**Background**

Ice cream parlours and motorway cafés want a floor-standing machine that freezes liquid mix into soft-serve ice cream. It serves two flavours, each alone or both twisted together. Staff fill it, serve from it standing up, and wash it every evening. About 300 machines a year are planned. It sells in the upper middle of the market: cost matters, but comes after hygiene and reliability.

**Goals**

- Serve 200 portions of 100 g an hour, in any split between the flavours.
- Hold at least 8 litres of usable mix per flavour, at 5 °C or less and without settling.
- Give a steady share of air in the product, whatever the level of the mix.
- Serve each flavour and the twist from its own handle, with at most 50 N at the middle of the handle.
- Put the outlets 900 to 1,250 mm above the floor, with room for a 250 mm tall glass beneath.
- Let staff take out by hand, without tools, every moving part and seal that touches mix. Fixed surfaces must be open to a brush.
- Keep leaking mix away from the drive, and let staff see it.
- Run 15,000 hours on the beating drive's bearings.

**Constraints**

- Roll through an 800 mm clear doorway, closed up for moving.
- Stand no higher than 1,800 mm when closed, to travel upright in a van.
- Weigh at most 300 kg empty, for the tail lift.
- Run from a 400 V three-phase, 16 A socket.
- Work in wet kitchens at up to 32 °C.
- Nothing may turn in the freezing space while it is open for washing. Openings in the cabinet must keep fingers from moving parts to ISO 13857.

---

**What the portions ask of the cold and the drive**

200 portions of 100 g are 20 kg/h. At roughly 170 kJ/kg to cool and part-freeze mix, that is 20 × 170 / 3,600 = 0.94 kW. The beaters also turn up to 1.5 kW into heat, so the plant must remove about 2.4 kW. I choose a 1.5 kW compressor. The condenser then rejects about 3.9 kW, and I buy one rated at 5 kW.

**Stacking the machine under and over the outlets**

Outlets at about 1.1 m leave a tall empty space below them. Compressor, condenser and electrical box go there, then the beater motor, the cylinders, and the tanks on top. The alternative is a compartment beside the cylinders. The compressor needs about 270 mm across its feet. The machine, 528 wide over castors and drawer lip, then grows to 798 and has no room left in an 800 mm doorway.

Tanks low in the cabinet would be easier to fill, but need long suction hoses that must be washed daily. With the tanks above, each feed pipe is straight and 128 mm long, and a brush goes through it.

The frame is welded from mild steel tube, 30 wide with 2 mm walls, with 1 mm stainless panels screwed on. Filled, the machine weighs about 280 kg. On an uneven floor two castors on a diagonal can carry nearly all of it, 140 kg each. I buy castors for 150 kg, but the mass is estimated: unless weighing each wheel's load confirms them, they must be stronger.

**Keeping the air steady at any level**

Gravity feed is simplest, but a full tank gives only 150 mm of head, and the air drawn in changes as it falls. I use a gear pump in each tank. Module 1.5, 24 teeth and 15.9 mm width move about 2π × 1.5² × 24 × 15.9 = 5.4 cm³ a turn, and a 0.5 mm bleed hole above the mix admits air. The surplus returns through a relief poppet. Its spring, 0.84 N/mm compressed by 13 mm, gives 11 N on an 8 mm seat, or 2.2 bar. A duckbill valve holds the cylinder's pressure while the pump stands.

The trough is 173 mm wide inside and 400 long. Filled to a mark 148.5 above its floor it holds 10.2 litres, less the parts that dip in. The mark lies below the air bleed and the top of the agitator's standpipe, so the agitator shaft needs no seal.

**Two cylinders, one motor**

The cylinders are stainless, 95 mm bore, side by side at 120 mm centres behind one door. Refrigerant runs round each in a jacket, led by ribs that are open at top and bottom in turn. Each cylinder and the tank coil have their own solenoid and expansion valve, so one flavour can rest while the other freezes.

Two motors with belt reductions don't fit: a 290 mm pulley has a radius of 145, more than the 120 to the next shaft. So one 1.5 kW motor drives one large pulley, and a toothed belt links the shafts one to one. The rims give 290 / 40 = 7.25, or 193 rpm; at the belt's cords it is nearer 203. The motor's 10.2 N m becomes 74 N m. If one beater takes it all, I estimate 195 MPa in its tie rods, still to be tested, against a yield of about 205. A jam can double the torque, so a current relay stops the motor earlier; its set point and delay must be worked out, or the rods thickened.

Acetal scrapers clip on the tie rods and swing out to wipe the wall. The nearest steel, the tie rods, stays 4.4 mm from it. Square sockets drive the beaters, which pull out forwards.

**A door that is also the tap**

The door is machined from acetal, with under a fifth of steel's density, since staff lift it off daily. At 2.2 bar the two face seals load it with 2 × 8,240 mm² × 0.22 = 3.6 kN on four studs. The lower two lie 35 mm below the cylinders' axes and the upper two 56 above, so each lower one takes 3.6 × 56 / 91 / 2 = 1.1 kN. That is 37 MPa at its 6.2 mm neck.

Three 32 mm pistons slide in it. A cam with an 18 mm toe radius turns 60° and lifts its piston by 18 mm, which uncovers 8.5 mm of an outer piston's 12 mm port. The middle bore has a port from each cylinder, and a cage-shaped seal keeps the flavours apart while it is shut. One pull-out rod carries all three cams.

**Keeping mix out of the bearings**

A cup seal on each beater shaft presses on the cylinder's end wall and comes out with the beater. What passes it falls through a 6 mm hole in the bearing housing, ahead of the sealed bearings, into a drawer that opens at the right side.

**Making 300 a year**

- Frame tubes are sawn and drilled; plates and plain sheet parts are laser-cut, so holes stay clear of bends. Vented panels are punched with slots 45 long, in three heights.
- Cylinders, shafts, housings and pistons are turned, with bearing seats cut in one chucking.
- Cams are investment-cast in stainless 420 and hardened; the large pulley is sand-cast iron. Both need fillets, and the pulley more draft, at its hub's rear and in its windows.
- The lid is injection-moulded in ABS. Thermoforming would save on the tool, but can't thicken the wall at the hinge. The basin has no such need and is thermoformed.
- Motors, refrigeration units and valves, 6305 bearings, belts, castors, O-rings and controls are bought, and set the faces they bolt to.

**Order of assembly**

1. Weld and coat the frame; fit the castors.
2. Weld the cylinder unit and bolt it in with the bearing housings.
3. Weld deck and tanks, braze on the coil, lower them in and weld the feed pipes.
4. Braze the refrigeration circuit, then foam and lag the cold parts.
5. Fit the drive shafts, link belt, pulleys and motor, then agitators and pumps, and lay on the other belts.
6. Fit the electrical box, then the lid, whose hinge screws are reached from behind, then the panels.
7. Put in the beaters, then the door with its pistons and levers, and last the outlet guard.

**Check against the brief**

- 200 portions an hour: to be tested, also with all from one cylinder, with the stops for filling counted in. The compressor's 2.4 kW at the evaporating temperature must be confirmed first.
- Usable mix: met, about 9.5 litres each, since the suction tube ends 8.5 mm above the floor.
- 5 °C at 32 °C room: to be tested. The coil has little reserve; I expect to set its regulator 2 K lower in hot rooms. Agitators against settling: to be tested.
- Wet kitchen: not shown. The electrical box stands open 5 mm behind the control panel; it needs a seal, and all electrics a stated splash rating.
- Steady air: to be tested. The bleed is not adjustable. As the mix falls by 140 mm, suction at the bleed grows by about 1.5 kPa and draws more air, so the suction tube needs a throttle, still to be sized.
- Handle force: 100 N allowed at the piston gives 100 × 18 / 90 = 20 N; to be tested with cold product.
- Outlets: met, at 1,105 mm, with 280 mm above the grid.
- Washing without tools: missed at two places. The pump shafts stay in, and their front ends are brushed in the tank. The outlet guard, which catches drips, is held by a screw and is wiped in place. The shafts must pull out forwards by hand, through a coupling still to be worked out, and a hand knob must replace the screw. Fixed surfaces: met, tanks, feed pipes and cylinders are open to a brush.
- Leaks: met at the beaters, by drain and drawer. Missed at the pump shafts, where a worn O-ring lets mix run out beside the pulley. Each shaft's support needs a drain ahead of the pulley, led to the drawer. A tank overfilled by 35 mm also leaks down its standpipe to the agitator belt; it needs an overflow.
- Bearings: estimated at 23,000 hours, to be tested.
- Doorway: met as drawn, 528 mm with castors in line and about 700 with them crosswise. The brake pedals may add 50 a side, which would fill the 800, so shorter ones must be found.
- Height: met, 1,607 mm closed.
- Mass: estimated at 250 kg, to be weighed.
- Supply: met, 3.9 kW at a power factor of 0.8 is about 7 A a phase.
- Open for washing: to be tested. The door's coded switch is off once the door is 8 mm out, but the beaters' run-down is still to be measured.
- Fingers: met at the vents; the motor pulley is 38 mm behind 8 mm slots, where the standard asks 20. Missed under the open lid, where the agitators keep turning, slowly, with no switch. A coded lid switch must stop them and the beater motor, which turns the pump gears, and shut the cylinders' solenoid valves, or the standing mix freezes to the walls; serving then waits while staff fill.
- Cost: not costed.

I accept some weak spots, save where I name a cure. The tank rims stand at 1,568 mm, a high lift for a full can, so a 2-litre filling jug must come with it. The open guard reaches about 200 mm past the left side, so its edges must be rounded. Both beaters always turn together, on a link belt with fixed centres and no clutch. The levers have no detent and rely on seal drag. The castors have no brakes; the front pair must be bought with them, low enough to swivel under the base plate, 5 mm above the wheels. Tanks and cylinders are one welded, foamed unit, and the drier is brazed in, so both are work for a specialist. The edges of the door's ports are broken by hand.

The model that follows has none of the changes named above yet, and there is no release without all of them.

design.py (build123d, millimetres) builds the pieces and their assembly, and ends with product, the parts list, where each made piece names the folder of its shop programs. Its other words: bodies: what moves as one, the first standing still; joins: how the copies of a body hold; joints: a tree, each at 0 in the pose drawn; stops: copies that meet at the end of a range; loops: pins that close a linkage; couples: gears, screws, belts and cables; springs: their two ends; cables: drawn only; order: each copy with the way it comes from, and how far; show: about six seconds of the product at work; yearly: how many are made in a year; spec: the ratings, loads, sizes and flows of such a product. Part 1 of 4:

FILE: design.py
"""Floor-standing soft-serve machine: two tanks, two pumps, two freezing cylinders, three levers."""
from math import acos, atan2, cos, degrees, dist, hypot, pi, radians, sin, sqrt, tan

from build123d import *

# ---------------------------------------------------------------- sizes
# x = 0 is the middle of the cabinet, y = 0 the face of the front panels.
SIDES = (-1, 1)
SHEET, PLAY = 1, 0.2
HALF, DEPTH, FLOOR, TOP = 255, 662, 125, 1560
RETURN, OVERHANG, DECK_EDGE = 31, 32, 27
SEAM_Z, HEADER_Z, REAR_SEAM_Z = 760, 1255, 700
SLOT, SLOT_PITCH = (45, 14), (58, 20.4)
SIDE_VENT, FRONT_VENT = ((260, 398), (5, 22)), ((0, 242), (7, 6))
REAR_VENTS = {"lower": ((0, 380), (7, 21), (45, 12)), "upper": ((0, 880), (7, 10), (45, 8))}  # ISO 13857 slots behind the belt
SIDE_SCREW, KICK_X, KICK_Z = (597, 176), 174, 149
REAR_SCREWS = {"lower": (160, 660), "upper": (740, 1130, 1500), "deck": (1546,)}
HEADER_SCREW = (180, -15)
HATCH, HATCH_AT = (58, 50), (460, 1056)
WINDOW, WINDOW_Z, DRAWER_H = (50, 20), 1044, 16  # ISO 13857: too low for a hand when the drawer is out
SHELF, SHELF_Z, GRID, GRID_PITCH = (374, 112, 50), 817, (356, 104, 8), (48.5, 13.2)
TRAY_X, TRAY_RAIL_Z, PANEL_SCREW_Z, SHELF_BOLT_Z, SHELF_T = 130, 765, 748, 785, 2
BASIN, BASIN_WALL = (298, 78, 26), 1.5

# Frame
TUBE, TUBE_WALL, BASE_T = 30, 2, 3
FRAME_X, BASE_Z = HALF - 2 * SHEET, FLOOR + BASE_T
POST_X, FRONT_Y, REAR_Y = FRAME_X - TUBE / 2, SHEET + TUBE / 2, DEPTH - SHEET - TUBE / 2
MID_Y, INNER_X = (FRONT_Y + REAR_Y) / 2, FRAME_X - TUBE
POST_L, RAIL_L = TOP - 2 * SHEET - BASE_Z, REAR_Y - FRONT_Y - TUBE
RAILS_Z = (780, 1018, TOP - SHEET - TUBE / 2)
MOTOR_DECK, MID_DECK, PLATE_T, PLATE_REAR = RAILS_Z[0] + TUBE / 2, RAILS_Z[1] + TUBE / 2, 6, 545
CROSS_RAILS = ((FRONT_Y, RAILS_Z[2]), (REAR_Y, RAILS_Z[2]), (REAR_Y, RAILS_Z[0]), (PLATE_REAR, RAILS_Z[0]))
LUG_X, LUGS_Z = 150, (-35, 62)  # the front flange is bolted to four lugs; heights from the cylinders' axis
WHEEL_D, WHEEL_W, TRAIL, FIXED_Y = 120, 30, 52, 610
SLEEVE_L, PEG_Y, FIXED_STEM = 62, -16, 85  # a peg keeps each rear castor straight; its stem passes through the sill to a lock nut

# Controls: (x, z) on the panels
CONTROL_Z = 627
DISPLAY_AT, SELECTOR_AT = (-199, 656), (183, CONTROL_Z)
RESETS = [(x, CONTROL_Z) for x in (-149, -114)]
BUTTONS, STOP_AT = [(x, CONTROL_Z) for x in (-38, 56)], (9, CONTROL_Z)
LOW_LAMPS, HIGH_LAMPS = [(124, CONTROL_Z), (124, 592)], [(s * 207, 1180) for s in SIDES]
BOX_Z, BOX_Y, BOX_SCREWS, DIN_Z, DIN_X = (430, 700), 121, (460, 570), (510, 648), 200
EARTH_AT, GROMMET_AT, GLAND_AT, PLUG_Y = (-190, 450), (150, 600), (195, 430), 720
FRAME_EARTH, FLANGE_EARTH, GROMMET_D = (195, 380), (LUG_X, 10), 50
CABLE_BEND, TAP_Y, WIRES_Z, POWER_Z = 4, BOX_Y - 25, 590, 602  # bend radius in diameters; wires and power cables run between the rails

# Lid
LID_X, LID_FRONT, LID_REAR, LID_GAP, LID_WALL = 207, 3, 499, 3, 2.5
LID_EAVES, LID_LIP, LID_CREST, LID_DRAFT, LID_FLAT = 24, 44, 7.5, 1.5, (189, 210)
LID_VALLEYS = (27, 485)
HINGE_Y, HINGE_H, HINGE_W, HINGE_SCREW_Y, KNOB_H = 492, 14, 17, 481, 22
HINGE_X, LID_Z = LID_X + 1 + HINGE_W / 2, TOP + LID_GAP
HINGE_PROFILE = [(-36, 0), (4, 0), (9, 9), (9, 19), (0, 25), (-36, 6)]
_dy, _dz = LID_REAR - HINGE_Y - LID_LIP * tan(radians(LID_DRAFT)), LID_GAP + LID_LIP - HINGE_H
LID_OPEN = degrees(acos(-HINGE_H / hypot(_dy, _dz)) - atan2(_dy, _dz))  # the rear lip lies on the deck

# Freezing cylinders
CYL_X, CYL_Z, CYL_BORE, CYL_L, COLLAR_D = 60, 1165, 95, 350, 107.8
JACKET_D, JACKET_BORE, PORTS_Y, FEED_Y = 114.3, 108, (78, 282), 333
JACKET_Y = (48, 315)  # the bare collar in front takes the fillet welds of flange and jacket
BULKHEAD_Y, BULKHEAD_TOP, BOLT_R, FLANGE_T, SPIGOT_D = 370, 1240, 44, 10, 50
BOLT_HOLES = [(a * BOLT_R / sqrt(2), b * BOLT_R / sqrt(2)) for a in SIDES for b in SIDES]
BAFFLES, BAFFLE_GAP = ((115, -1), (175, 1), (235, -1)), 3.6  # open at top and bottom in turn, so that the refrigerant goes all round
PROBE_Y, PROBE_SEAT, TANK_PROBE = 30, 52.5, (-96, 260)  # each cylinder's probe lies flush in the wall by the door, where the scrapers wipe it

# Beaters
FLIGHT, FLIGHT_W, FLIGHT_R, FLIGHT_Y, FLIGHT_LEAD = 10, 30, 30, 27, 292
RING_Y, SPIDER_Y, SPIDER_T, END_WALL_Y, END_FLOAT = 16, 315, 8, CYL_L - 4, 1.5
BEATER_SHAFT, BEATER_D, NOSE_D, SQUARE, JOURNAL_D = (308, 405, 428), 25, 22, 16, 40
BUSH_L, BUSH_FLANGE, BUSH_T = 20, 20, 2  # the flanges of the bushes take the thrust of counter-beaters, pump shafts and agitators
SEAL_Y, TIE_D = SPIDER_Y + SPIDER_T, 8
TIE_R = FLIGHT_R + FLIGHT / 2 + TIE_D / 2 + 0.1
LIP_L = END_WALL_Y - SEAL_Y + 1  # the seal's cup presses 1 on the end wall, and holds the beater forward on its bearing
LIP_INSIDE = [(17.5, LIP_L), (BEATER_D / 2 - 0.2, LIP_L - 11), (BEATER_D / 2 - 0.2, 0)]
SCRAPER_Y, SCRAPER_T, SCRAPER_LEAN, SCRAPER_BEVEL = (RING_Y + 2, SEAL_Y - 2), 3, 70, 30
_ahead, _aside = TIE_R * cos(radians(SCRAPER_LEAN)), TIE_R * sin(radians(SCRAPER_LEAN)) - SCRAPER_T / 2
SCRAPER_REACH = sqrt((CYL_BORE / 2 - 0.1) ** 2 - _aside ** 2) - _ahead
NOTCH_W, NOTCH_ROOT, CLIP_FLOAT = 60, 6.5, 2
NOTCHES = ([(FLIGHT_Y + FLIGHT_LEAD * k / 4 - SCRAPER_Y[0], NOTCH_W) for k in (1, 3)]  # (middle, width), where flights, ring and spider meet a tie rod
           + [(y + SPIDER_T / 2 - SCRAPER_Y[0], SPIDER_T + 2 * CLIP_FLOAT) for y in (RING_Y, SPIDER_Y)])
SCALLOP, BLADE_T, TAB_W, TAB_L, TAB_FLARE = (84, 55), 6, 24, 14, 2
BLADE_END, BLADE_NOTCH = BEATER_SHAFT[0] - BUSH_T - PLAY, 20

# Door; heights are taken from the cylinders' axis
DOOR_X, DOOR_T, DOOR_BOTTOM, DOOR_TOP = 123, 24, -60, 75
BODY_X, BODY_Y, TOWER_Y, TOWER_TOP, TOWER_GAP, TOWER_CHAMFER = 98, -70, -80, 45, 12, 5
BODY_CORNER = [(BODY_X, -53), (90, BODY_Y)]
PITCH, PISTON_D, PISTON_Y, SEAT_Z, OUTLET_D = 66, 32, -50, -54, 20
TAPS = (-PITCH, 0, PITCH)
STUDS = [(-111, -35), (111, -35), (-31, 56), (31, 56)]
PORT_Z, TWIST_X = -38.5, 43
SENSOR_Z, SENSOR_REACH = 66, 17
INTERLOCK, INTERLOCK_Y = (-111, 50), 6  # set 7 from its magnet, the safety switch is off before the door is 8 out
MAGNET_SEAT = (12.5, 3)  # the head of the door's magnet tightens on this counterbore
DOOR_GROOVE, PISTON_GROOVES = (49, 53.4, 2.7), (5, 29)
RING_R, RING_ROOT, RING_GROOVE = 14.5, 13.4, 3.7  # O-ring 26 x 3
PIVOT_Y, PIVOT_Z, CAM_SLOT, SLOT_FLOOR, CAM_BOSS, STEM = -73, 29, 16, 15, 18, 17
STEM_COLLAR, STEM_FLATS = 3, 12  # spanner flats under the grip
TOE_R, TOE_D, THROW = 18, 8, 60
STROKE = 2 * TOE_R * sin(radians(THROW / 2))
NOTCH_Z, MAGNET_Z = PIVOT_Z - STROKE / 2 - SEAT_Z, 91
GRIP_L, GRIP_R, STAR_L, STAR_T, STAR_R = 110, (13.5, 17.5), 77, 12, 15.5
STAR_BITE = (19, 8.5)
GUARD_AT, GUARD_Z, GUARD_T, GUARD_OPEN = (-181, -39), (1028, 1114), 2, 195.5
GUARD_LINE = [(103, -27), (103, -50), (92, BODY_Y - GUARD_T)]
BRACKET_T, BRACKET_Z, FRICTION_T = 8, 1043, 2
GUARD_POST_Z, GUARD_HEX, BRACKET_X, BRACKET_SCREWS = (BRACKET_Z + FRICTION_T, 1157), 36, -142, (1088, 1108)
GUARD_PIN, GUARD_BORE, GUARD_SEAT, GUARD_SPRING = 12, 19, 60, 28  # a spring in the post presses it on a friction washer
GUARD_SPRING_Z = (GUARD_POST_Z[0] + GUARD_SEAT, GUARD_POST_Z[0] + GUARD_SEAT + GUARD_SPRING)

# Drive
HOUSING_Y, HOUSING_L, HOUSING_D, DRAIN_Y, DRAIN_D = BULKHEAD_Y + PLATE_T, 146, 74, 444, 6
BEARINGS_Y, BEARING_D, BEARING_W = (450, 498), 62, 17  # 6305
LINK_Y, LINK_BELT_Y, TAKEOFF_Y, WHEEL_Y, SHAFT_ENDS = BEARINGS_Y[1] + BEARING_W, 542, 560, 580, (639, 559)
KEY_Y, KEY_L, END_T = 526, (100, 28), 6
LINK_D, TAKEOFF_D, SMALL_D, LARGE_D, PINION_D = 85.2, 80, 60, 290, 40
RIBS, RIB_PITCH, RIB_Y, RIM, PINION_L = 16, 2.34, 603, (2, 44), 53  # PJ belt section
PINION_KEYWAY = 8.1  # a free fit on the motor's DIN 6885 key, which a set screw clamps
MOTOR_AT, MOTOR_Y, PINION_Y = (57, MOTOR_DECK + PLATE_T + 90), 570, 571
MOTOR_FEET = [(MOTOR_AT[0] + s * 70, y) for s in SIDES for y in (389, 514)]  # IEC frame 90 L, shaft 24 x 50

# Tanks, pumps and agitators
TANK_X, TANK_W, TANK_Y, TANK_Z, TANK_RIM, TANK_T, TANK_R, BACK_T = 96, 176, (50, 450), 1340, 1568, 1.5, 16.5, 4
PUMP_Z, MODULE, TEETH, GEAR_W, PUMP_T, COVER_T, EAR_T, PUMP_STUD = 1505, 1.5, 24, 16, 28, 32, 10, 52
GEAR_X, PUMP_PORT, PUMP_H, PUMP_SEAL = MODULE * TEETH / 2, 13, 42, 23.5
PUMP_OUTLINE = [(15, PUMP_H), (62, 12), (62, -12), (15, -PUMP_H), (-15, -PUMP_H), (-62, -12), (-62, 12), (-15, PUMP_H)]
VALVE_Y, VALVE_SEAT, PLUG, SPRING_L = TANK_Y[1] - PUMP_T - COVER_T / 2, 6, 20, 24
CLIP_D, CLIP_AT = 3, (8, 37)  # an R-clip through the cover lies in a groove of each tube's plug
DRIVE_HEX, HEX_L = 10, 20  # pump gears and agitators slide off hexagons for washing
LEVEL_AT, FILL_MARK = (40, 30), 150  # heights above the tank's bottom; the mark lies below the air bleed and the standpipe's top
MOUTH_D, MOUTH_L, BLEED_Y, BACK_GROOVE = 17, 10.5, -4, (15, 17.6, 1.5)
BLEED_D, BLEED_WELL = 0.5, (14, 6)  # the well takes the chuck of the short drill
PUMP_PULLEY_Y, SHAFT_D, FEED_Z = 552, 11.95, (CYL_Z + 49, TANK_Z + TANK_T)
PUMP_SHAFT_Y = TANK_Y[1] - PUMP_T + 0.3
STIR_Y, STIR_Z, STIRRER_AT, PADDLE_Z = 170, (1275, 1525), (185, 325), 1352
CAP_Z = STIR_Z[1] + 4
STIRRER_HOLES = [(a * 29, b * 29) for a in SIDES for b in SIDES]

# Refrigeration; the pipes are given by the corners of their centre lines
PIPE_Y, VALVES_Z, COIL_X, COIL_Z = PORTS_Y[0], 1070, 140, TANK_Z - 6
JACKET_END, REGULATOR_Z, SUCTION_X, PORT_X = CYL_Z - 52, VALVES_Z + 60, -100, 100
INLETS_X, OUTLETS_X = (-CYL_X, CYL_X, COIL_X), (-CYL_X, CYL_X, -COIL_X)  # left cylinder, right cylinder, tanks: each has its own valves
RISERS = [(COIL_X, PORTS_Y[0]), (-COIL_X, PORTS_Y[1])]
COMPRESSOR_Y, CONDENSER_Y, FAN_Z = 270, 560, 365
COMPRESSOR_FEET = [(a * 110, COMPRESSOR_Y + b * 115) for a in SIDES for b in SIDES]
CONDENSER_FEET = [(a * 170, y) for a in SIDES for y in (580, 630)]
_coil = [RISERS[0], (COIL_X, 425), (36, 425), (36, 100), (-COIL_X, 100), (-COIL_X, 220), (-36, 220), (-36, 425), (-COIL_X, 425), RISERS[1]]
PIPES = {  # the loops in the suction and discharge lines let the compressor move on its feet
    "Tank coil": (12, [(*RISERS[0], VALVES_Z - 10), *[(x, y, COIL_Z) for x, y in _coil], (*RISERS[1], REGULATOR_Z - 10)]),
    "Suction line": (16, [(SUCTION_X, PORTS_Y[1], VALVES_Z - 50), (SUCTION_X, PORTS_Y[1], 660), (SUCTION_X, 450, 660), (PORT_X, 450, 660),
                          (PORT_X, 155, 660), (PORT_X, 155, 470), (PORT_X, 225, 470)]),
    "Discharge line": (12, [(-20, COMPRESSOR_Y, 400), (-20, COMPRESSOR_Y, 560), (-160, COMPRESSOR_Y, 560), (-160, 430, 560), (190, 430, 560),
                            (190, CONDENSER_Y + 10, 560)]),
    "Liquid line": (12, [(0, PIPE_Y, 770), (0, PIPE_Y, 720), (-195, 330, 720), (-195, 330, 230), (-195, CONDENSER_Y + 10, 230)]),
    "Delivery tube": (12, [(x, 0, z) for x, z in ((0, PUMP_Z + PUMP_H + 1), (0, 1588))]
                      + [(hypot(TANK_X - CYL_X, VALVE_Y - FEED_Y), 0, z) for z in (1588, FEED_Z[1] + 1)]),
}

CUT = Mode.SUBTRACT
FORE, AFT, RIGHT, DOWN = Rot(90, 0, 0), Rot(-90, 0, 0), Rot(0, 90, 0), Rot(180, 0, 0)


# ---------------------------------------------------------------- features, used inside a BuildPart
def block(x0, x1, y0, y1, z0, z1, mode=Mode.ADD):
    with Locations((x0, y0, z0)):
        Box(x1 - x0, y1 - y0, z1 - z0, align=Align.MIN, mode=mode)


def rod(d, start, end, mode=Mode.ADD):
    with Locations(Plane(start, z_dir=Vector(end) - Vector(start))):
        Cylinder(d / 2, dist(start, end), align=(Align.CENTER, Align.CENTER, Align.MIN), mode=mode)


def holes(d, places, z0=-20, z1=20):
    with Locations(*[(x, y, (z0 + z1) / 2) for x, y in places]):
        Cylinder(d / 2, z1 - z0, mode=CUT)


def prism(points, z0, z1, plane=Plane.XY, mode=Mode.ADD):
    with BuildSketch(plane.offset(z0)) as outline:
        Polygon(*points, align=None)
    extrude(outline.sketch, z1 - z0, dir=plane.z_dir, mode=mode)


def spin(profile, mode=Mode.ADD):
    """Revolves (radius, z) points about z."""
    with BuildSketch(Plane.XZ) as section:
        Polygon(*profile, align=None)
    revolve(section.sketch, Axis.Z, mode=mode)


def lip(edge, angle, length, height, t):
    """A flange with an inside radius of t, bent down from the middle of a plate's edge (up, if height is negative)."""
    way = 1 if height > 0 else -1
    with BuildSketch(Pos(*edge, -t / 2) * Rot(0, 0, angle) * Plane.XZ.location) as section:
        with Locations((0, -way * 1.5 * t)):
            Circle(2 * t)
            Circle(t, mode=CUT)
        with Locations((t, -way * t / 2)):
            Rectangle(2 * t, 2 * t, mode=Mode.INTERSECT)
        with Locations((1.5 * t, -way * (abs(height) + t) / 2)):
            Rectangle(t, abs(height) - 2 * t)
    extrude(section.sketch, length / 2, both=True)


def pan(x0, x1, y0, y1, t=SHEET, left=0, right=0, bottom=0, top=0):
    """A sheet with its face on z = 0, and flanges of the given heights; the sizes are outside ones."""
    x0, x1, y0, y1 = x0 + 2 * t * bool(left), x1 - 2 * t * bool(right), y0 + 2 * t * bool(bottom), y1 - 2 * t * bool(top)
    block(x0, x1, y0, y1, -t, 0)
    x, y = (x0 + x1) / 2, (y0 + y1) / 2
    for edge, angle, length, height in (((x1, y), 0, y1 - y0, right), ((x, y1), 90, x1 - x0, top),
                                        ((x0, y), 180, y1 - y0, left), ((x, y0), 270, x1 - x0, bottom)):
        if height:
            lip(edge, angle, length, height, t)


def vent(centre, count, slot=SLOT):
    with Locations(centre), GridLocations(*SLOT_PITCH, *count):
        Box(*slot, 10, mode=CUT)


def box_tube(plane, length, height=TUBE):
    with BuildSketch(plane) as section:
        RectangleRounded(TUBE, height, 1.5 * TUBE_WALL)
        RectangleRounded(TUBE - 2 * TUBE_WALL, height - 2 * TUBE_WALL, TUBE_WALL / 2, mode=CUT)
    extrude(section.sketch, length / 2, both=True)


def nut_hole(at, outward):
    """The countersunk hole of an M5 rivet nut."""
    with Locations(Plane(at, z_dir=outward)):
        add(turned((0, -4), (3.5, -4), (3.5, -1), (4.5, 0), (0, 0)), mode=CUT)


def keyway(width, reach):
    block(0, reach, -width / 2, width / 2, -1, 100, CUT)


def key_seat(width, floor, z0, length):
    with BuildSketch(Plane.YZ.offset(floor)) as seat, Locations((0, z0 + length / 2)):
        SlotOverall(length, width, rotation=90)
    extrude(seat.sketch, 10, mode=CUT)


def hex_end(z0, z1):
    with BuildSketch(Plane.XY.offset(z0)) as waste:
        Circle(DRIVE_HEX)
        RegularPolygon(DRIVE_HEX / 2 - 0.05, 6, major_radius=False, mode=CUT)
    extrude(waste.sketch, z1 - z0, mode=CUT)


def hex_hole():
    with BuildSketch() as hexagon:
        RegularPolygon(DRIVE_HEX / 2, 6, major_radius=False)
    extrude(hexagon.sketch, HEX_L, mode=CUT)


def turned(*profile):
    with BuildPart() as p:
        spin(profile)
    return p.part


def ring(bore, outside, length):
    return turned((bore / 2, 0), (outside / 2, 0), (outside / 2, length), (bore / 2, length))


def mirrored(half):
    return [(-x, y) for x, y in half] + half[::-1]


# ---------------------------------------------------------------- frame
def make_base_plate():
    with BuildPart() as p:
        block(-FRAME_X, FRAME_X, SHEET, DEPTH - SHEET, 0, BASE_T)
        fillet(p.edges().filter_by(Axis.Z), 1.5 * TUBE_WALL)
        holes(13, [(s * POST_X, y) for s in SIDES for y in (FRONT_Y, FIXED_Y)])
        holes(6.2, [(s * POST_X, FIXED_Y + PEG_Y) for s in SIDES])
        holes(9, COMPRESSOR_FEET + CONDENSER_FEET)
        holes(20.5, [GLAND_AT])
        holes(5, [FRAME_EARTH])
    return p.part


def make_front_post():
    with BuildPart() as p:
        box_tube(Plane.XY.offset(POST_L / 2), POST_L)
        for z in BOX_SCREWS:
            nut_hole((TUBE / 2, 0, z - BASE_Z), (1, 0, 0))
    return p.part


def make_rear_post():
    with BuildPart() as p:
        box_tube(Plane.XY.offset(POST_L / 2), POST_L)
        for z in sum(REAR_SCREWS.values(), ()):
            nut_hole((0, TUBE / 2, z - BASE_Z), (0, 1, 0))
    return p.part


def make_sill():
    y, z = SIDE_SCREW[0] - MID_Y, SIDE_SCREW[1] - BASE_Z - TUBE
    with BuildPart() as p:
        box_tube(Plane.XZ, RAIL_L, 2 * TUBE)
        for s in SIDES:
            nut_hole((s * TUBE / 2, y, z), (s, 0, 0))
        holes(23, [(0, FIXED_Y - MID_Y)], -2 * TUBE, 2 * TUBE)  # clears the castor's sleeve and its weld
    return p.part


def make_castor_sleeve():
    return ring(13, 18, SLEEVE_L)


def make_kick_rail():
    z = KICK_Z - BASE_Z - TUBE / 2
    with BuildPart() as p:
        box_tube(Plane.YZ, 2 * INNER_X)
        for s in SIDES:
            nut_hole((s * KICK_X, -TUBE / 2, z), (0, -1, 0))
    return p.part


def make_tray_rail():
    with BuildPart() as p:
        box_tube(Plane.YZ, 2 * INNER_X, 2 * TUBE)
        for s in SIDES:
            for z in (PANEL_SCREW_Z, SHELF_BOLT_Z):
                nut_hole((s * TRAY_X, -TUBE / 2, z - TRAY_RAIL_Z), (0, -1, 0))
    return p.part


def make_side_rail():
    with BuildPart() as p:
        box_tube(Plane.XZ, RAIL_L)
    return p.part


def make_cross_rail():
    with BuildPart() as p:
        box_tube(Plane.YZ, 2 * INNER_X)
    return p.part


def make_motor_plate():
    with BuildPart() as p:
        block(-POST_X - 4, POST_X + 4, 360, PLATE_REAR, 0, PLATE_T)
        with BuildSketch(), Locations(*MOTOR_FEET):
            SlotOverall(59, 9)
        extrude(amount=PLATE_T, mode=CUT)
    return p.part

def make_bulkhead(seat=SPIGOT_D):  # the two bored seats set the link belt's centres
    with BuildPart() as p:
        block(-POST_X - 8, POST_X + 8, MID_DECK - CYL_Z, BULKHEAD_TOP - CYL_Z, 0, PLATE_T)
        holes(seat, [(s * CYL_X, 0) for s in SIDES])
        holes(9, [(s * CYL_X + x, y) for s in SIDES for x, y in BOLT_HOLES])
    return p.part


def make_flange_lug():
    with BuildPart() as p:
        block(-15, INNER_X - LUG_X, -15, 15, 0, PLATE_T)
        holes(10, [(0, 0)])
    return p.part


def make_stirrer_shelf():
    with BuildPart() as p:
        block(-40, 40, -40, BULKHEAD_Y + 3 - STIRRER_AT[1], 0, 4)
        holes(20, [(0, 0)])
        holes(5.5, STIRRER_HOLES)
    return p.part


def make_drawer_guide():
    with BuildPart() as p:
        pan(-POST_X - 8, POST_X + 8, -25.5, 25.5, 2, bottom=25, top=25)
    return p.part


# ---------------------------------------------------------------- cabinet; upright panels are drawn with y as the height
def make_deck():  # the tanks are dressed to their openings before welding
    edge = HALF + SHEET
    with BuildPart() as p:
        pan(-edge, edge, -OVERHANG - SHEET, DEPTH, SHEET, *[DECK_EDGE] * 4)
        for s in SIDES:
            x, z = s * TANK_X, REAR_SCREWS["deck"][0] - TOP
            block(x - TANK_W / 2 - 0.1, x + TANK_W / 2 + 0.1, TANK_Y[0] - TANK_T - 0.1, TANK_Y[1] + BACK_T + 0.1, -2, 1, CUT)
            rod(5.5, (s * POST_X, DEPTH - 5, z), (s * POST_X, DEPTH + 5, z), CUT)
        holes(5.5, [(s * HINGE_X, HINGE_SCREW_Y) for s in SIDES])
    return p.part


def make_right_panel():
    with BuildPart() as p:
        pan(FRONT_Y, DEPTH, FLOOR, TOP - DECK_EDGE - 0.5, right=28)
        vent(*SIDE_VENT)
        with Locations((HATCH_AT[0], WINDOW_Z)):
            Box(*WINDOW, 10, mode=CUT)
        holes(5.5, [SIDE_SCREW])
        for z in REAR_SCREWS["lower"] + REAR_SCREWS["upper"]:
            rod(5.5, (DEPTH - 5, z, POST_X - HALF + SHEET), (DEPTH + 5, z, POST_X - HALF + SHEET), CUT)
    return p.part


def make_left_panel():
    return mirror(make_right_panel(), Plane.YZ)


def rear_panel(which, z0, z1):
    with BuildPart() as p:
        pan(-FRAME_X, FRAME_X, z0, z1)
        vent(*REAR_VENTS[which])
        holes(5.5, [(s * POST_X, z) for s in SIDES for z in REAR_SCREWS[which]])
    return p.part


def make_lower_rear_panel():
    return rear_panel("lower", FLOOR, REAR_SEAM_Z - 0.5)


def make_upper_rear_panel():
    return rear_panel("upper", REAR_SEAM_Z + 0.5, TOP - DECK_EDGE - 0.5)


def make_control_panel():
    with BuildPart() as p:
        pan(-HALF, HALF, FLOOR, SEAM_Z - 0.5, left=RETURN, right=RETURN)
        vent(*FRONT_VENT)
        holes(22.3, BUTTONS + [STOP_AT, SELECTOR_AT])  # IEC 60947 22 mm controls
        holes(16.2, RESETS + LOW_LAMPS)
        holes(5.5, [(s * x, z) for s in SIDES for x, z in ((KICK_X, KICK_Z), (TRAY_X, PANEL_SCREW_Z))])
        with Locations(DISPLAY_AT):
            Box(45, 22.2, 10, mode=CUT)  # IEC 61554 cut-out, 48 x 24
    return p.part


def make_front_panel():
    with BuildPart() as p:
        pan(-HALF, HALF, SEAM_Z + 0.5, HEADER_Z, left=RETURN, right=RETURN, top=-28)
        holes(COLLAR_D + 1, [(s * CYL_X, CYL_Z) for s in SIDES])
        holes(8.5, [(x, CYL_Z + z) for x, z in STUDS])
        holes(5.5, [(s * TRAY_X, SHELF_BOLT_Z) for s in SIDES])
        holes(6.6, [(BRACKET_X, z) for z in BRACKET_SCREWS])
        holes(16.2, HIGH_LAMPS)
        holes(10, [(x, CYL_Z + SENSOR_Z) for x in TAPS])
        for s in SIDES:
            x, y = HEADER_SCREW
            rod(5.5, (s * x, HEADER_Z - 3, -y), (s * x, HEADER_Z + 3, -y), CUT)
    return p.part


def make_header():
    with BuildPart() as p:
        pan(-HALF, HALF, HEADER_Z, TOP - 15, left=OVERHANG + RETURN, right=OVERHANG + RETURN, bottom=OVERHANG - 2)
        for s in SIDES:
            x, y = HEADER_SCREW
            rod(7.2, (s * x, HEADER_Z - 5, -OVERHANG - y), (s * x, HEADER_Z + 5, -OVERHANG - y), CUT)  # takes the collar of a DIN 929 M5 weld nut
    return p.part


def make_side_cover():
    with BuildPart() as p:
        with BuildSketch():
            RectangleRounded(*HATCH, 3)
        extrude(amount=SHEET)
    return p.part


def make_drawer():  # its corners are welded tight, but drawn as bent
    with BuildPart() as p:
        pan(-100, HALF - SHEET, -23, 23, SHEET, *[DRAWER_H] * 4)
    return p.part


def make_drawer_front():  # with a lip to pull it by
    with BuildPart() as p:
        pan(-HATCH[0] / 2, HATCH[0] / 2, -HATCH[1] / 2, HATCH[1] / 2, top=-12)
    return p.part


def make_shelf():
    w, d, h = SHELF
    with BuildPart() as p:
        pan(-w / 2, w / 2, -d / 2, d / 2, SHELF_T, h, h, h, h)
        with BuildSketch():
            SlotOverall(BASIN[0] + 3, BASIN[1] + 3)
        extrude(amount=-SHELF_T, mode=CUT)
        for s in SIDES:
            rod(5.5, (s * TRAY_X, 0, SHELF_BOLT_Z - SHELF_Z), (s * TRAY_X, d, SHELF_BOLT_Z - SHELF_Z), CUT)
    return p.part


def make_grid():
    w, d, h = GRID
    with BuildPart() as p:
        pan(-w / 2, w / 2, -d / 2, d / 2, SHEET, h, h, h, h)
        with BuildSketch(), GridLocations(*GRID_PITCH, 6, 6):
            SlotOverall(45, 7)
        extrude(amount=-SHEET, mode=CUT)
    return p.part


def basin_form(skin):
    """The basin upside down: its hollow for skin = 0, its outside for skin = the wall."""
    w, d, h = BASIN
    with BuildPart() as p:
        with BuildSketch():
            SlotOverall(w - 2 * (BASIN_WALL - skin), d - 2 * (BASIN_WALL - skin))
        extrude(amount=h + skin, taper=10)
        fillet(p.edges().group_by(Axis.Z)[-1], 6 + skin)
    return p.part


def make_basin():
    with BuildPart() as p:
        with BuildSketch():
            Rectangle(BASIN[0] + 16, BASIN[1] + 16)
        extrude(amount=BASIN_WALL)
        add(basin_form(BASIN_WALL))
        add(basin_form(0), mode=CUT)
    return p.part


def make_electrical_box():
    with BuildPart() as p:
        pan(-INNER_X, INNER_X, -BOX_Z[1], -BOX_Z[0], SHEET, *[BOX_Y - 6] * 4)
        holes(6.4, [(s * DIN_X, -z) for s in SIDES for z in DIN_Z])
        holes(5, [(EARTH_AT[0], -EARTH_AT[1])])
        holes(GROMMET_D, [(GROMMET_AT[0], -GROMMET_AT[1])])
        for z in BOX_SCREWS:
            rod(5.5, (-HALF, -z, FRONT_Y - BOX_Y), (HALF, -z, FRONT_Y - BOX_Y), CUT)
    return p.part


def make_box_roof():  # sheds drips behind the box
    with BuildPart() as p:
        pan(-INNER_X + 2, INNER_X - 2, 3, BOX_Y + 20, SHEET, left=-10, right=-10, bottom=-10, top=12)
    return p.part


# ---------------------------------------------------------------- lid
def lid_form(inset):
    """The lid's outside for inset = 0, its hollow for inset = the wall."""
    (front, rear), lean = LID_VALLEYS, tan(radians(LID_DRAFT))
    with BuildPart() as p:
        with BuildSketch(), Locations((0, (LID_FRONT + LID_REAR) / 2)):
            Rectangle(2 * (LID_X - inset), LID_REAR - LID_FRONT - 2 * inset)
        extrude(amount=LID_LIP - inset, taper=LID_DRAFT)
        with BuildSketch(Plane.YZ):
            Polygon((front, LID_EAVES), (rear, LID_EAVES), (LID_REAR - LID_CREST, LID_LIP), (LID_FRONT + LID_CREST, LID_LIP), align=None)
            offset(amount=inset, kind=Kind.INTERSECTION)
        extrude(amount=LID_X, both=True, mode=CUT)
        for z, size in ((LID_EAVES, (2 * (LID_X - inset - LID_EAVES * lean), rear - front)), (LID_LIP, LID_FLAT)):
            with BuildSketch(Plane.XY.offset(z - inset)), Locations((0, (front + rear) / 2)):
                Rectangle(*size)
        loft(ruled=True)
        if inset:  # bosses for the hinge rod
            with BuildSketch(), Locations(*[(s * LID_X, HINGE_Y) for s in SIDES]):
                Rectangle(8, 16)
            extrude(amount=LID_LIP, taper=-LID_DRAFT, mode=CUT)
    return p.part


def make_lid():
    with BuildPart() as p:
        add(lid_form(0))
        add(lid_form(LID_WALL), mode=CUT)
        rod(6.5, (-HALF, HINGE_Y, HINGE_H - LID_GAP), (HALF, HINGE_Y, HINGE_H - LID_GAP), CUT)
        rod(10, (0, 0, KNOB_H), (0, 10, KNOB_H - 10 * tan(radians(LID_DRAFT))), CUT)
    return p.part


def make_lid_knob():
    return turned((0, -3), (4.9, -3), (4.9, 0), (16, 0), (16, 24), (15, 25), (0, 25))


def make_hinge_block():
    with BuildPart() as p:
        prism(HINGE_PROFILE, -HINGE_W / 2, HINGE_W / 2, Plane.YZ)
        rod(5.9, (-HINGE_W, 0, HINGE_H), (HINGE_W, 0, HINGE_H), CUT)
        holes(5, [(0, HINGE_SCREW_Y - HINGE_Y)], 0, 12.5)
        holes(4.2, [(0, HINGE_SCREW_Y - HINGE_Y)], 0, 14.5)
    return p.part


def make_hinge_rod():
    with BuildPart() as p:
        Cylinder(3, 2 * HINGE_X + HINGE_W)
    return p.part


# ---------------------------------------------------------------- freezing cylinders and beaters; z runs rearward
def make_cylinder():
    r, collar, barrel = CYL_BORE / 2, COLLAR_D / 2, CYL_BORE / 2 + 2.5
    ribs = [point for z, _ in BAFFLES for point in ((barrel, z - 10), (collar, z - 2), (collar, z + 2), (barrel, z + 10))]
    with BuildPart() as p:
        spin([(r, 0), (collar, 0), (collar, JACKET_Y[0] + 8), (barrel, JACKET_Y[0] + 18), *ribs, (barrel, JACKET_Y[1] - 20),
              (collar, JACKET_Y[1] - 10), (collar, CYL_L), (r, CYL_L)])
        block(-collar, collar, PROBE_SEAT, collar, PROBE_Y - 8, PROBE_Y + 8, CUT)
        rod(8, (0, 0, PROBE_Y), (0, COLLAR_D, PROBE_Y), CUT)
        with Locations(*[(0, s * collar, z) for z, s in BAFFLES]):
            Box(COLLAR_D, 2 * BAFFLE_GAP, 20, mode=CUT)
        rod(20, (0, 0, FEED_Y), (0, -COLLAR_D, FEED_Y), CUT)
    return p.part


def make_jacket():
    with BuildPart() as p:
        add(Pos(0, 0, JACKET_Y[0]) * ring(JACKET_BORE, JACKET_D, JACKET_Y[1] - JACKET_Y[0]))
        for y in PORTS_Y:
            rod(12.1, (0, 0, y), (0, JACKET_D, y), CUT)
    return p.part


def make_cylinder_end():
    t, wall, plug, collar = BULKHEAD_Y - CYL_L, END_WALL_Y - CYL_L, CYL_BORE / 2 - 0.1, COLLAR_D / 2
    spigot, bore = SPIGOT_D / 2 - 0.05, BEATER_D / 2 + 0.5
    with BuildPart() as p:
        spin([(bore + 1, wall), (plug, wall), (plug, 0), (collar, 0), (collar, t), (spigot, t), (spigot, t + 10), (bore, t + 10), (bore, wall + 1)])
        holes(8, BOLT_HOLES, t - 15, t + 1)
        holes(6.8, BOLT_HOLES, t - 18, t)
    return p.part


def make_front_flange():
    with BuildPart() as p:
        block(-165, 165, -92, 85, 0, FLANGE_T)
        holes(COLLAR_D + 0.4, [(s * CYL_X, 0) for s in SIDES])
        holes(8, STUDS + [(s * LUG_X, z) for s in SIDES for z in LUGS_Z] + [(x, SENSOR_Z) for x in TAPS])
        holes(12, [INTERLOCK])
        holes(6, [(BRACKET_X, z - CYL_Z) for z in BRACKET_SCREWS])
        holes(5, [FLANGE_EARTH])
    return p.part


def plug_socket(depth):
    """The room for a plug, from z = 0 down; the wide mouth lets its O-ring pass the clip's hole unharmed."""
    return turned((0, 0), (MOUTH_D / 2, 0), (MOUTH_D / 2, -MOUTH_L), (8, -MOUTH_L - 0.2), (8, -depth), (0, -depth))


def make_feed_pipe():  # ends flush with the tank's floor; the step under the plug traps the check valve
    length = FEED_Z[1] - FEED_Z[0]
    with BuildPart() as p:
        add(ring(12, 20, length))
        add(Pos(0, 0, length) * plug_socket(PLUG + 2), mode=CUT)
    return p.part


def make_beater_shaft():
    (start, shoulder, end), step = (y - BEATER_SHAFT[0] for y in BEATER_SHAFT), SEAL_Y - BEATER_SHAFT[0]
    r, nose = BEATER_D / 2, NOSE_D / 2
    with BuildPart() as p:
        spin([(8, start), (nose, start), (nose, step), (r, step), (r, end - 5), (7.5, end), (0, end), (0, 22), (8, 22)])
        with Locations((0, 0, shoulder - END_FLOAT)), PolarLocations(SQUARE / 2 - 0.1, 4):
            Box(10, 30, 30, align=(Align.MIN, Align.CENTER, Align.MIN), mode=CUT)
    return p.part


def make_lip_seal():  # slips on the beater's shaft and comes out with it
    r = BEATER_D / 2 + 3
    return turned((r, 0), (r, LIP_L - 11), (r + 5, LIP_L), *LIP_INSIDE)


def beater_plate(bore):
    """A hub inside the flights, with two ears that cradle the tie rods."""
    with BuildPart() as p:
        with BuildSketch():
            Circle(FLIGHT_R - FLIGHT / 2 - PLAY)
            Rectangle(2 * TIE_D, 2 * TIE_R)
            Circle(bore / 2, mode=CUT)
            with PolarLocations(TIE_R, 2, 90):
                Circle(TIE_D / 2 + 0.1, mode=CUT)
        extrude(amount=SPIDER_T)
    return p.part


def make_spider():
    return beater_plate(NOSE_D + PLAY)


def make_beater_ring():
    return beater_plate(JOURNAL_D)


def make_tie_rod():  # flush with ring and spider, so that it sets the beater's length; welded at its ends and trailing side, clear of the blade
    return pin(TIE_D, SEAL_Y - RING_Y)


def make_scraper():  # clips on a tie rod and swings on it: the product presses its leading edge on the wall
    r, t, heel = TIE_D / 2 + 0.1, SCRAPER_T / 2, SCRAPER_REACH - SCRAPER_T / tan(radians(SCRAPER_BEVEL))
    with BuildPart() as p:
        with BuildSketch():
            Circle(r + 1.2)
            Polygon((0, -t), (heel, -t), (SCRAPER_REACH, t), (0, t), align=None)
            Circle(r, mode=CUT)
            Rectangle(TIE_D, TIE_D - 0.8, align=(Align.MAX, Align.CENTER), mode=CUT)
        extrude(amount=SCRAPER_Y[1] - SCRAPER_Y[0])
        for z, w in NOTCHES:  # the blade's ends lie over the ears of ring and spider, which keep it from folding inward
            block(-TIE_D, NOTCH_ROOT, -TIE_D, TIE_D, z - w / 2, z + w / 2, CUT)
    return p.part


def make_beater_bearing():  # stands in the cylinder's mouth on four diagonal lobes, which miss the ports either way up
    with BuildPart() as p:
        with BuildSketch(Plane.XY.offset(PLAY)):
            Circle(CYL_BORE / 2 - 0.05)
            with PolarLocations(SCALLOP[0], 4):
                Circle(SCALLOP[1], mode=CUT)
        extrude(amount=5)
        rod(JOURNAL_D + 6, (0, 0, PLAY), (0, 0, RING_Y - PLAY))
        rod(JOURNAL_D - PLAY, (0, 0, PLAY), (0, 0, RING_Y + SPIDER_T + CLIP_FLOAT))
        with BuildSketch():
            SlotCenterToCenter(TAB_W, BLADE_T + 0.6)
        extrude(amount=CYL_L, mode=CUT)
    return p.part


def make_flight():  # a flat bar, coiled
    with BuildPart() as p:
        with BuildLine() as line:
            Helix(FLIGHT_LEAD, FLIGHT_LEAD, FLIGHT_R)
        with BuildSketch(Plane.XZ), Locations((FLIGHT_R, 0)):
            Rectangle(FLIGHT, FLIGHT_W)
        sweep(path=line.line, is_frenet=True)
    return p.part


def make_counter_beater():  # its pointed tab turns itself into the door's slot
    tab, wide, notch = TAB_W / 2, JOURNAL_D / 2 - 1, SHAFT_D / 2 + 0.1
    with BuildPart() as p:
        with BuildSketch():
            Polygon(*mirrored([(2, PLAY - TAB_L), (tab, -5), (tab, 30), (wide, 40), (wide, BLADE_END - 22), (tab, BLADE_END),
                               (notch, BLADE_END), (notch, BLADE_END - BLADE_NOTCH)]), align=None)
            with Locations((0, BLADE_END / 2 + 8)), GridLocations(0, 78, 1, 3):
                RectangleRounded(24, 66, 8, mode=CUT)
        extrude(amount=BLADE_T / 2, both=True)
    return p.part


def make_counter_beater_pin():  # runs in the bush of the beater's shaft
    r, length = SHAFT_D / 2, 2 * BLADE_NOTCH
    return turned((0, 0), (r, 0), (r, length - 4), (r - 2, length), (0, length))


# ---------------------------------------------------------------- door and levers
TOWERS = [(-BODY_X, -PITCH / 2 - TOWER_GAP / 2), (-PITCH / 2 + TOWER_GAP / 2, PITCH / 2 - TOWER_GAP / 2), (PITCH / 2 + TOWER_GAP / 2, BODY_X)]
DOOR_OUTLINE = mirrored([(DOOR_X - 6, DOOR_BOTTOM), (DOOR_X, DOOR_BOTTOM + 6), (DOOR_X, DOOR_TOP - 6), (DOOR_X - 6, DOOR_TOP)])


def magnet_hole(at):  # M8
    for d, depth in ((8, 19), (6.8, 21.5)):
        rod(d, at, (at[0], at[1] - depth, at[2]), CUT)

def make_door():  # the gaps between the towers end in the cutter's radius
    c, (inner, outer, deep) = TOWER_CHAMFER, DOOR_GROOVE
    with BuildPart() as p:
        prism(DOOR_OUTLINE, 0, DOOR_T, Plane.XZ)
        prism(mirrored([(BODY_X, -DOOR_T)] + BODY_CORNER), DOOR_BOTTOM, 0)
        block(-PITCH, PITCH, BODY_Y, -DOOR_T, 0, TOWER_GAP)
        for a, b in TOWERS:
            prism([(a, -DOOR_T), (a, TOWER_Y + c), (a + c, TOWER_Y), (b - c, TOWER_Y), (b, TOWER_Y + c), (b, -DOOR_T)], 0, TOWER_TOP)
        with BuildSketch(Plane.XZ.offset(DOOR_T)), Locations(*[(s * PITCH / 2, TOWER_TOP / 2) for s in SIDES]):
            SlotOverall(TOWER_TOP, TOWER_GAP, rotation=90)
        extrude(amount=-BODY_Y - DOOR_T, mode=CUT)
        holes(PISTON_D, [(x, PISTON_Y) for x in TAPS], SEAT_Z, DOOR_TOP)
        holes(OUTLET_D, [(x, PISTON_Y) for x in TAPS], DOOR_BOTTOM, 0)
        for x in TAPS:
            block(x - CAM_SLOT / 2, x + CAM_SLOT / 2, TOWER_Y, PISTON_Y, SLOT_FLOOR, TOWER_TOP, CUT)
        rod(8.2, (-DOOR_X, PIVOT_Y, PIVOT_Z), (DOOR_X, PIVOT_Y, PIVOT_Z), CUT)
        for x, z in STUDS:
            rod(9, (x, 0, z), (x, -DOOR_T, z), CUT)
            rod(13, (x, 0, z), (x, -3.5, z), CUT)
        for s in SIDES:  # a port to each outer piston, and two to the middle one; their edges are broken by hand
            rod(12, (s * PITCH, 0, PORT_Z), (s * PITCH, PISTON_Y, PORT_Z), CUT)
            rod(10, (s * TWIST_X * 1.2, -PISTON_Y * 0.2, PORT_Z), (0, PISTON_Y, PORT_Z), CUT)
        for x in TAPS:
            rod(10, (x, 0, SENSOR_Z), (x, -SENSOR_REACH - 1, SENSOR_Z), CUT)
        magnet_hole((INTERLOCK[0], 0, INTERLOCK[1]))
        rod(MAGNET_SEAT[0], *[(INTERLOCK[0], y, INTERLOCK[1]) for y in (0, -MAGNET_SEAT[1])], CUT)
        with BuildSketch(Plane.XZ), Locations(*[(s * CYL_X, 0) for s in SIDES]):
            Circle(outer)
            Circle(inner, mode=CUT)
        extrude(amount=deep, mode=CUT)
        with BuildSketch(Plane.XZ), Locations(*[(s * CYL_X, 0) for s in SIDES]):  # holds the counter-beaters still
            SlotCenterToCenter(TAB_W + 1, BLADE_T + 2)
        extrude(amount=TAB_L, mode=CUT)
        with BuildSketch(Plane.XZ), Locations(*[(s * CYL_X, 0) for s in SIDES]):
            SlotCenterToCenter(TAB_W + 1, BLADE_T + 2 + 2 * TAB_FLARE)
        extrude(amount=TAB_FLARE, taper=45, mode=CUT)
    return p.part


def ring_groove(r, root, z, width):
    return [(r, z - width / 2), (root, z - width / 2), (root, z + width / 2), (r, z + width / 2)]


def make_piston():
    r, length = PISTON_D / 2 - 0.1, TOWER_TOP - SEAT_Z
    grooves = [point for z in PISTON_GROOVES for point in ring_groove(r, RING_ROOT, z, RING_GROOVE)]
    with BuildPart() as p:
        spin([(0, -6), (3, -6), (9, 0), (r - 0.5, 0), (r, 0.5), *grooves, (r, length - 0.5), (r - 0.5, length), (0, length)])
        block(-r, r, -r, -10, NOTCH_Z - 13, NOTCH_Z + 13, CUT)
        block(-r, r, -r, 0, NOTCH_Z - TOE_D / 2 - PLAY, NOTCH_Z + TOE_D / 2 + PLAY, CUT)
        magnet_hole((0, PISTON_D / 2, MAGNET_Z))
    return p.part


def make_middle_piston():
    with BuildPart() as p:
        add(make_piston())
        with Locations((0, 0, sum(PISTON_GROOVES) / 2)), PolarLocations(RING_ROOT + 2, 2, 90):
            Box(4, RING_GROOVE, PISTON_GROOVES[1] - PISTON_GROOVES[0], mode=CUT)
    return p.part


def make_cage_seal():  # its bars keep the two flavours apart while the middle piston is shut
    with BuildPart() as p:
        with Locations(*[(0, 0, z) for z in PISTON_GROOVES]):
            Torus(RING_R, 1.5)
        with Locations((0, 0, sum(PISTON_GROOVES) / 2)), PolarLocations(RING_R, 2, 90):
            Box(3, 2, PISTON_GROOVES[1] - PISTON_GROOVES[0])
    return p.part


def cam_blank():
    a = radians(THROW)
    tail = (PIVOT_Y - TOWER_Y) * sin(a) - (PIVOT_Z - SLOT_FLOOR) * cos(a)  # meets the slot's floor at full throw
    with BuildPart() as p:
        with BuildSketch(Plane.YZ):
            Circle(7)
            Rectangle(13, CAM_BOSS, align=(Align.CENTER, Align.MIN))
            with Locations((0, tail)):
                Rectangle(19, 4, align=(Align.MAX, Align.MIN))
            Rectangle(TOE_R, 4, rotation=-THROW / 2, align=(Align.MIN, Align.CENTER))
            with Locations((TOE_R * cos(a / 2), -STROKE / 2)):
                Circle(TOE_D / 2)
        extrude(amount=CAM_SLOT / 2 - PLAY, both=True)
    return p.part


def make_cam():
    with BuildPart() as p:
        add(cam_blank())
        rod(8.2, (-CAM_SLOT, 0, 0), (CAM_SLOT, 0, 0), CUT)
        holes(8, [(0, 0)], CAM_BOSS - 12.5, CAM_BOSS)
        holes(6.8, [(0, 0)], 0, CAM_BOSS)
    return p.part


def make_lever_stem():
    collar = STEM - STEM_COLLAR
    with BuildPart() as p:
        spin([(0, -10.5), (3.2, -10.5), (4, -9.7), (4, -2), (3.1, -2), (3.1, 0), (5, 0), (5, collar), (7, collar), (7, STEM),
              (3.9, STEM), (3.9, STEM + 3), (5, STEM + 3), (5, STEM + 21), (4, STEM + 22), (0, STEM + 22)])
        with Locations((0, 0, collar)), PolarLocations(STEM_FLATS / 2, 2):
            Box(2, STEM_FLATS, STEM_COLLAR, align=(Align.MIN, Align.CENTER, Align.MIN), mode=CUT)
    return p.part


def grip_blank():
    with BuildPart() as p:
        for z, r in zip((0, GRIP_L), GRIP_R):
            with BuildSketch(Plane.XY.offset(z)):
                RegularPolygon(r, 6)
        loft(ruled=True)
        chamfer(p.edges().group_by(Axis.Z)[-1], 1)
        spin([(0, 0), (4.25, 0), (3.4, GRIP_L - 13), (0, GRIP_L - 13)], CUT)  # cored
    return p.part


def make_grip():
    with BuildPart() as p:
        add(grip_blank())
        holes(10, [(0, 0)], 0, 26)
        holes(8.5, [(0, 0)], 0, 31)
    return p.part


def make_pivot_rod():
    end = BODY_X + PLAY
    with BuildPart() as p:
        spin([(0, -BODY_X - 8), (3.2, -BODY_X - 8), (4, -BODY_X - 7.2), (4, end), (2.3, end), (2.3, end + 2), (3, end + 2),
              (3, end + 13.4), (2.4, end + 14), (0, end + 14)])
        rod(2.2, (0, -5, -BODY_X - 2), (0, 5, -BODY_X - 2), CUT)
    return p.part


def make_rod_knob():
    return turned((3, 0), (7, 0), (15, 16), (15, 20), (0, 20), (0, 17.2), (2.5, 17.2), (2.5, 15.5), (3, 15.5))


def make_door_stud():
    with BuildPart() as p:
        spin([(0, -11), (3.2, -11), (4, -10.2), (4, -2), (3.1, -2), (3.1, 0), (6, 0), (6, 3), (4, 3), (4, 43.2), (3.2, 44), (0, 44)])
        block(-5, 5, -6, 6, -11, 44, Mode.INTERSECT)  # spanner flats
    return p.part


def make_star_nut():
    neck = STAR_L - STAR_T
    with BuildPart() as p:
        spin([(4, 0), (9, 0), (9, neck), (STAR_R, neck), (STAR_R, STAR_L), (0, STAR_L), (0, 28), (3.4, 28), (3.4, 24), (4, 24)])
        with Locations((0, 0, STAR_L)), PolarLocations(STAR_BITE[0], 5, 54):
            Cylinder(STAR_BITE[1], 2 * STAR_T, mode=CUT)
    return p.part


# ---------------------------------------------------------------- outlet guard
def make_guard():
    with BuildPart() as p:
        with BuildLine():
            FilletPolyline(*mirrored(GUARD_LINE), radius=2 * GUARD_T)
        make_brake_formed(GUARD_T, GUARD_Z[1] - GUARD_Z[0], side=Side.LEFT)
    return p.part


def make_guard_floor():
    with BuildPart() as p:
        with BuildSketch():
            Polygon(*mirrored(GUARD_LINE), align=None)
            offset(amount=-1, kind=Kind.INTERSECTION)
        extrude(amount=4, dir=(0, 0, -1))
    return p.part


GUARD_FLAT = GUARD_HEX / sqrt(3) - 2  # a corner of the post is milled flat for the arm
SLIT_W, SLIT_FLOORS, SLIT_STEP = 8, (12.5, 7.5), GUARD_SEAT + 8  # shallow beside the pin's bearing, open beside the spring


def make_guard_arm():
    with BuildPart() as p:
        block(GUARD_AT[0] + GUARD_FLAT, -GUARD_LINE[0][0], -64, 0, -2, 2)
    return p.part


def make_guard_post():
    length = GUARD_POST_Z[1] - GUARD_POST_Z[0]
    with BuildPart() as p:
        with BuildSketch():
            RegularPolygon(GUARD_HEX / 2, 6, major_radius=False)
            Circle(GUARD_PIN / 2, mode=CUT)
        extrude(amount=length)
        holes(GUARD_BORE, [(0, 0)], GUARD_SEAT, length)
        for floor, z in zip(SLIT_FLOORS, (0, SLIT_STEP)):
            block(-GUARD_HEX, -floor, -SLIT_W / 2, SLIT_W / 2, z, length, CUT)
        rod(SLIT_W, (-GUARD_HEX, 0, SLIT_STEP), (-SLIT_FLOORS[1], 0, SLIT_STEP), CUT)
        block(GUARD_FLAT, GUARD_HEX, -10, 10, 0, length, CUT)
    return p.part


def make_guard_pin():
    top = GUARD_SPRING_Z[1] - BRACKET_Z
    with BuildPart() as p:
        rod(SHAFT_D, (0, 0, -BRACKET_T), (0, 0, top))
        holes(6, [(0, 0)], top - 26, top)
        holes(5, [(0, 0)], top - 29, top)
    return p.part


def make_guard_spring():
    return ring(12.5, 17.5, GUARD_SPRING)


def make_guard_bracket():
    t, (x, y), z = BRACKET_T, (BRACKET_X - GUARD_AT[0], -GUARD_AT[1]), BRACKET_Z
    with BuildPart() as p:
        with BuildSketch():
            Circle(15)
            Polygon((10, -10), (x + 14, y - 4 * t), (x + 14, y - 2 * t), (x - 14, y - 2 * t), (x - 14, y - 19), (-10, 10), align=None)
            Circle(GUARD_PIN / 2 + 0.1, mode=CUT)
        extrude(amount=-t)
        lip((x, y - 2 * t), 90, 28, -(BRACKET_SCREWS[1] + 12 - z + t), t)
        for height in BRACKET_SCREWS:
            rod(6.6, (x, 0, height - z), (x, y, height - z), CUT)
    return p.part


# ---------------------------------------------------------------- drive; z runs rearward
def make_housing():  # seats for 6305 bearings, DIN 472 groove
    seat, clip = BEARINGS_Y[0] - HOUSING_Y, LINK_Y - HOUSING_Y
    front, flange, r, bore = SPIGOT_D / 2, BOLT_R + 9, HOUSING_D / 2, BEARING_D / 2
    with BuildPart() as p:
        spin([(front, 0), (flange, 0), (flange, 12), (r, 12), (r, HOUSING_L), (bore, HOUSING_L), (bore, clip + 2.15), (bore + 1.5, clip + 2.15),
              (bore + 1.5, clip), (bore, clip), (bore, seat), (23, seat), (23, seat - 3), (front, seat - 3)])
        holes(9, BOLT_HOLES)
        rod(DRAIN_D, (0, 0, DRAIN_Y - HOUSING_Y), (0, HOUSING_D, DRAIN_Y - HOUSING_Y), CUT)  # leaks drip into the drawer
    return p.part


JOURNALS = (25.01, 24.97)  # k5 under the bearings, a sliding fit under the pulleys


def drive_shaft(end, key, journals=JOURNALS):
    shoulder, step, length = (y - BEATER_SHAFT[1] for y in (BEARINGS_Y[0], LINK_Y, end))
    seat, slip = (d / 2 for d in journals)
    with BuildPart() as p:
        spin([(SQUARE / 2, 0), (16, 0), (16, shoulder), (seat, shoulder), (seat, step), (slip, step), (slip, length - 1), (11.5, length),
              (5, length), (5, length - 25), (4.25, length - 25), (4.25, length - 30), (0, length - 30), (0, 32), (SQUARE / 2, 32)])
        block(-SQUARE / 2, SQUARE / 2, -SQUARE / 2, SQUARE / 2, 0, 24, CUT)
        key_seat(8, 8.5, KEY_Y - BEATER_SHAFT[1], key)  # DIN 6885
    return p.part


def make_long_shaft():
    return drive_shaft(SHAFT_ENDS[0], KEY_L[0])


def make_short_shaft():
    return drive_shaft(SHAFT_ENDS[1], KEY_L[1])


def make_spacer():
    return ring(25.2, 32, BEARINGS_Y[1] - BEARINGS_Y[0] - BEARING_W)


def make_end_plate():
    return ring(10.5, 36, END_T)


def rib_grooves(r, middle):
    centres = [middle + (k - (RIBS - 1) / 2) * RIB_PITCH for k in range(RIBS)]
    flank = 0.2 + 2 * tan(radians(20))
    return [point for z in centres for point in ((r, z - flank), (r - 2, z - 0.2), (r - 2, z + 0.2), (r, z + flank))]


HUB_L = SHAFT_ENDS[0] + 1 - WHEEL_Y
LIGHTENING = (83, 64, 6)  # pitch radius, diameter and count of the large pulley's windows
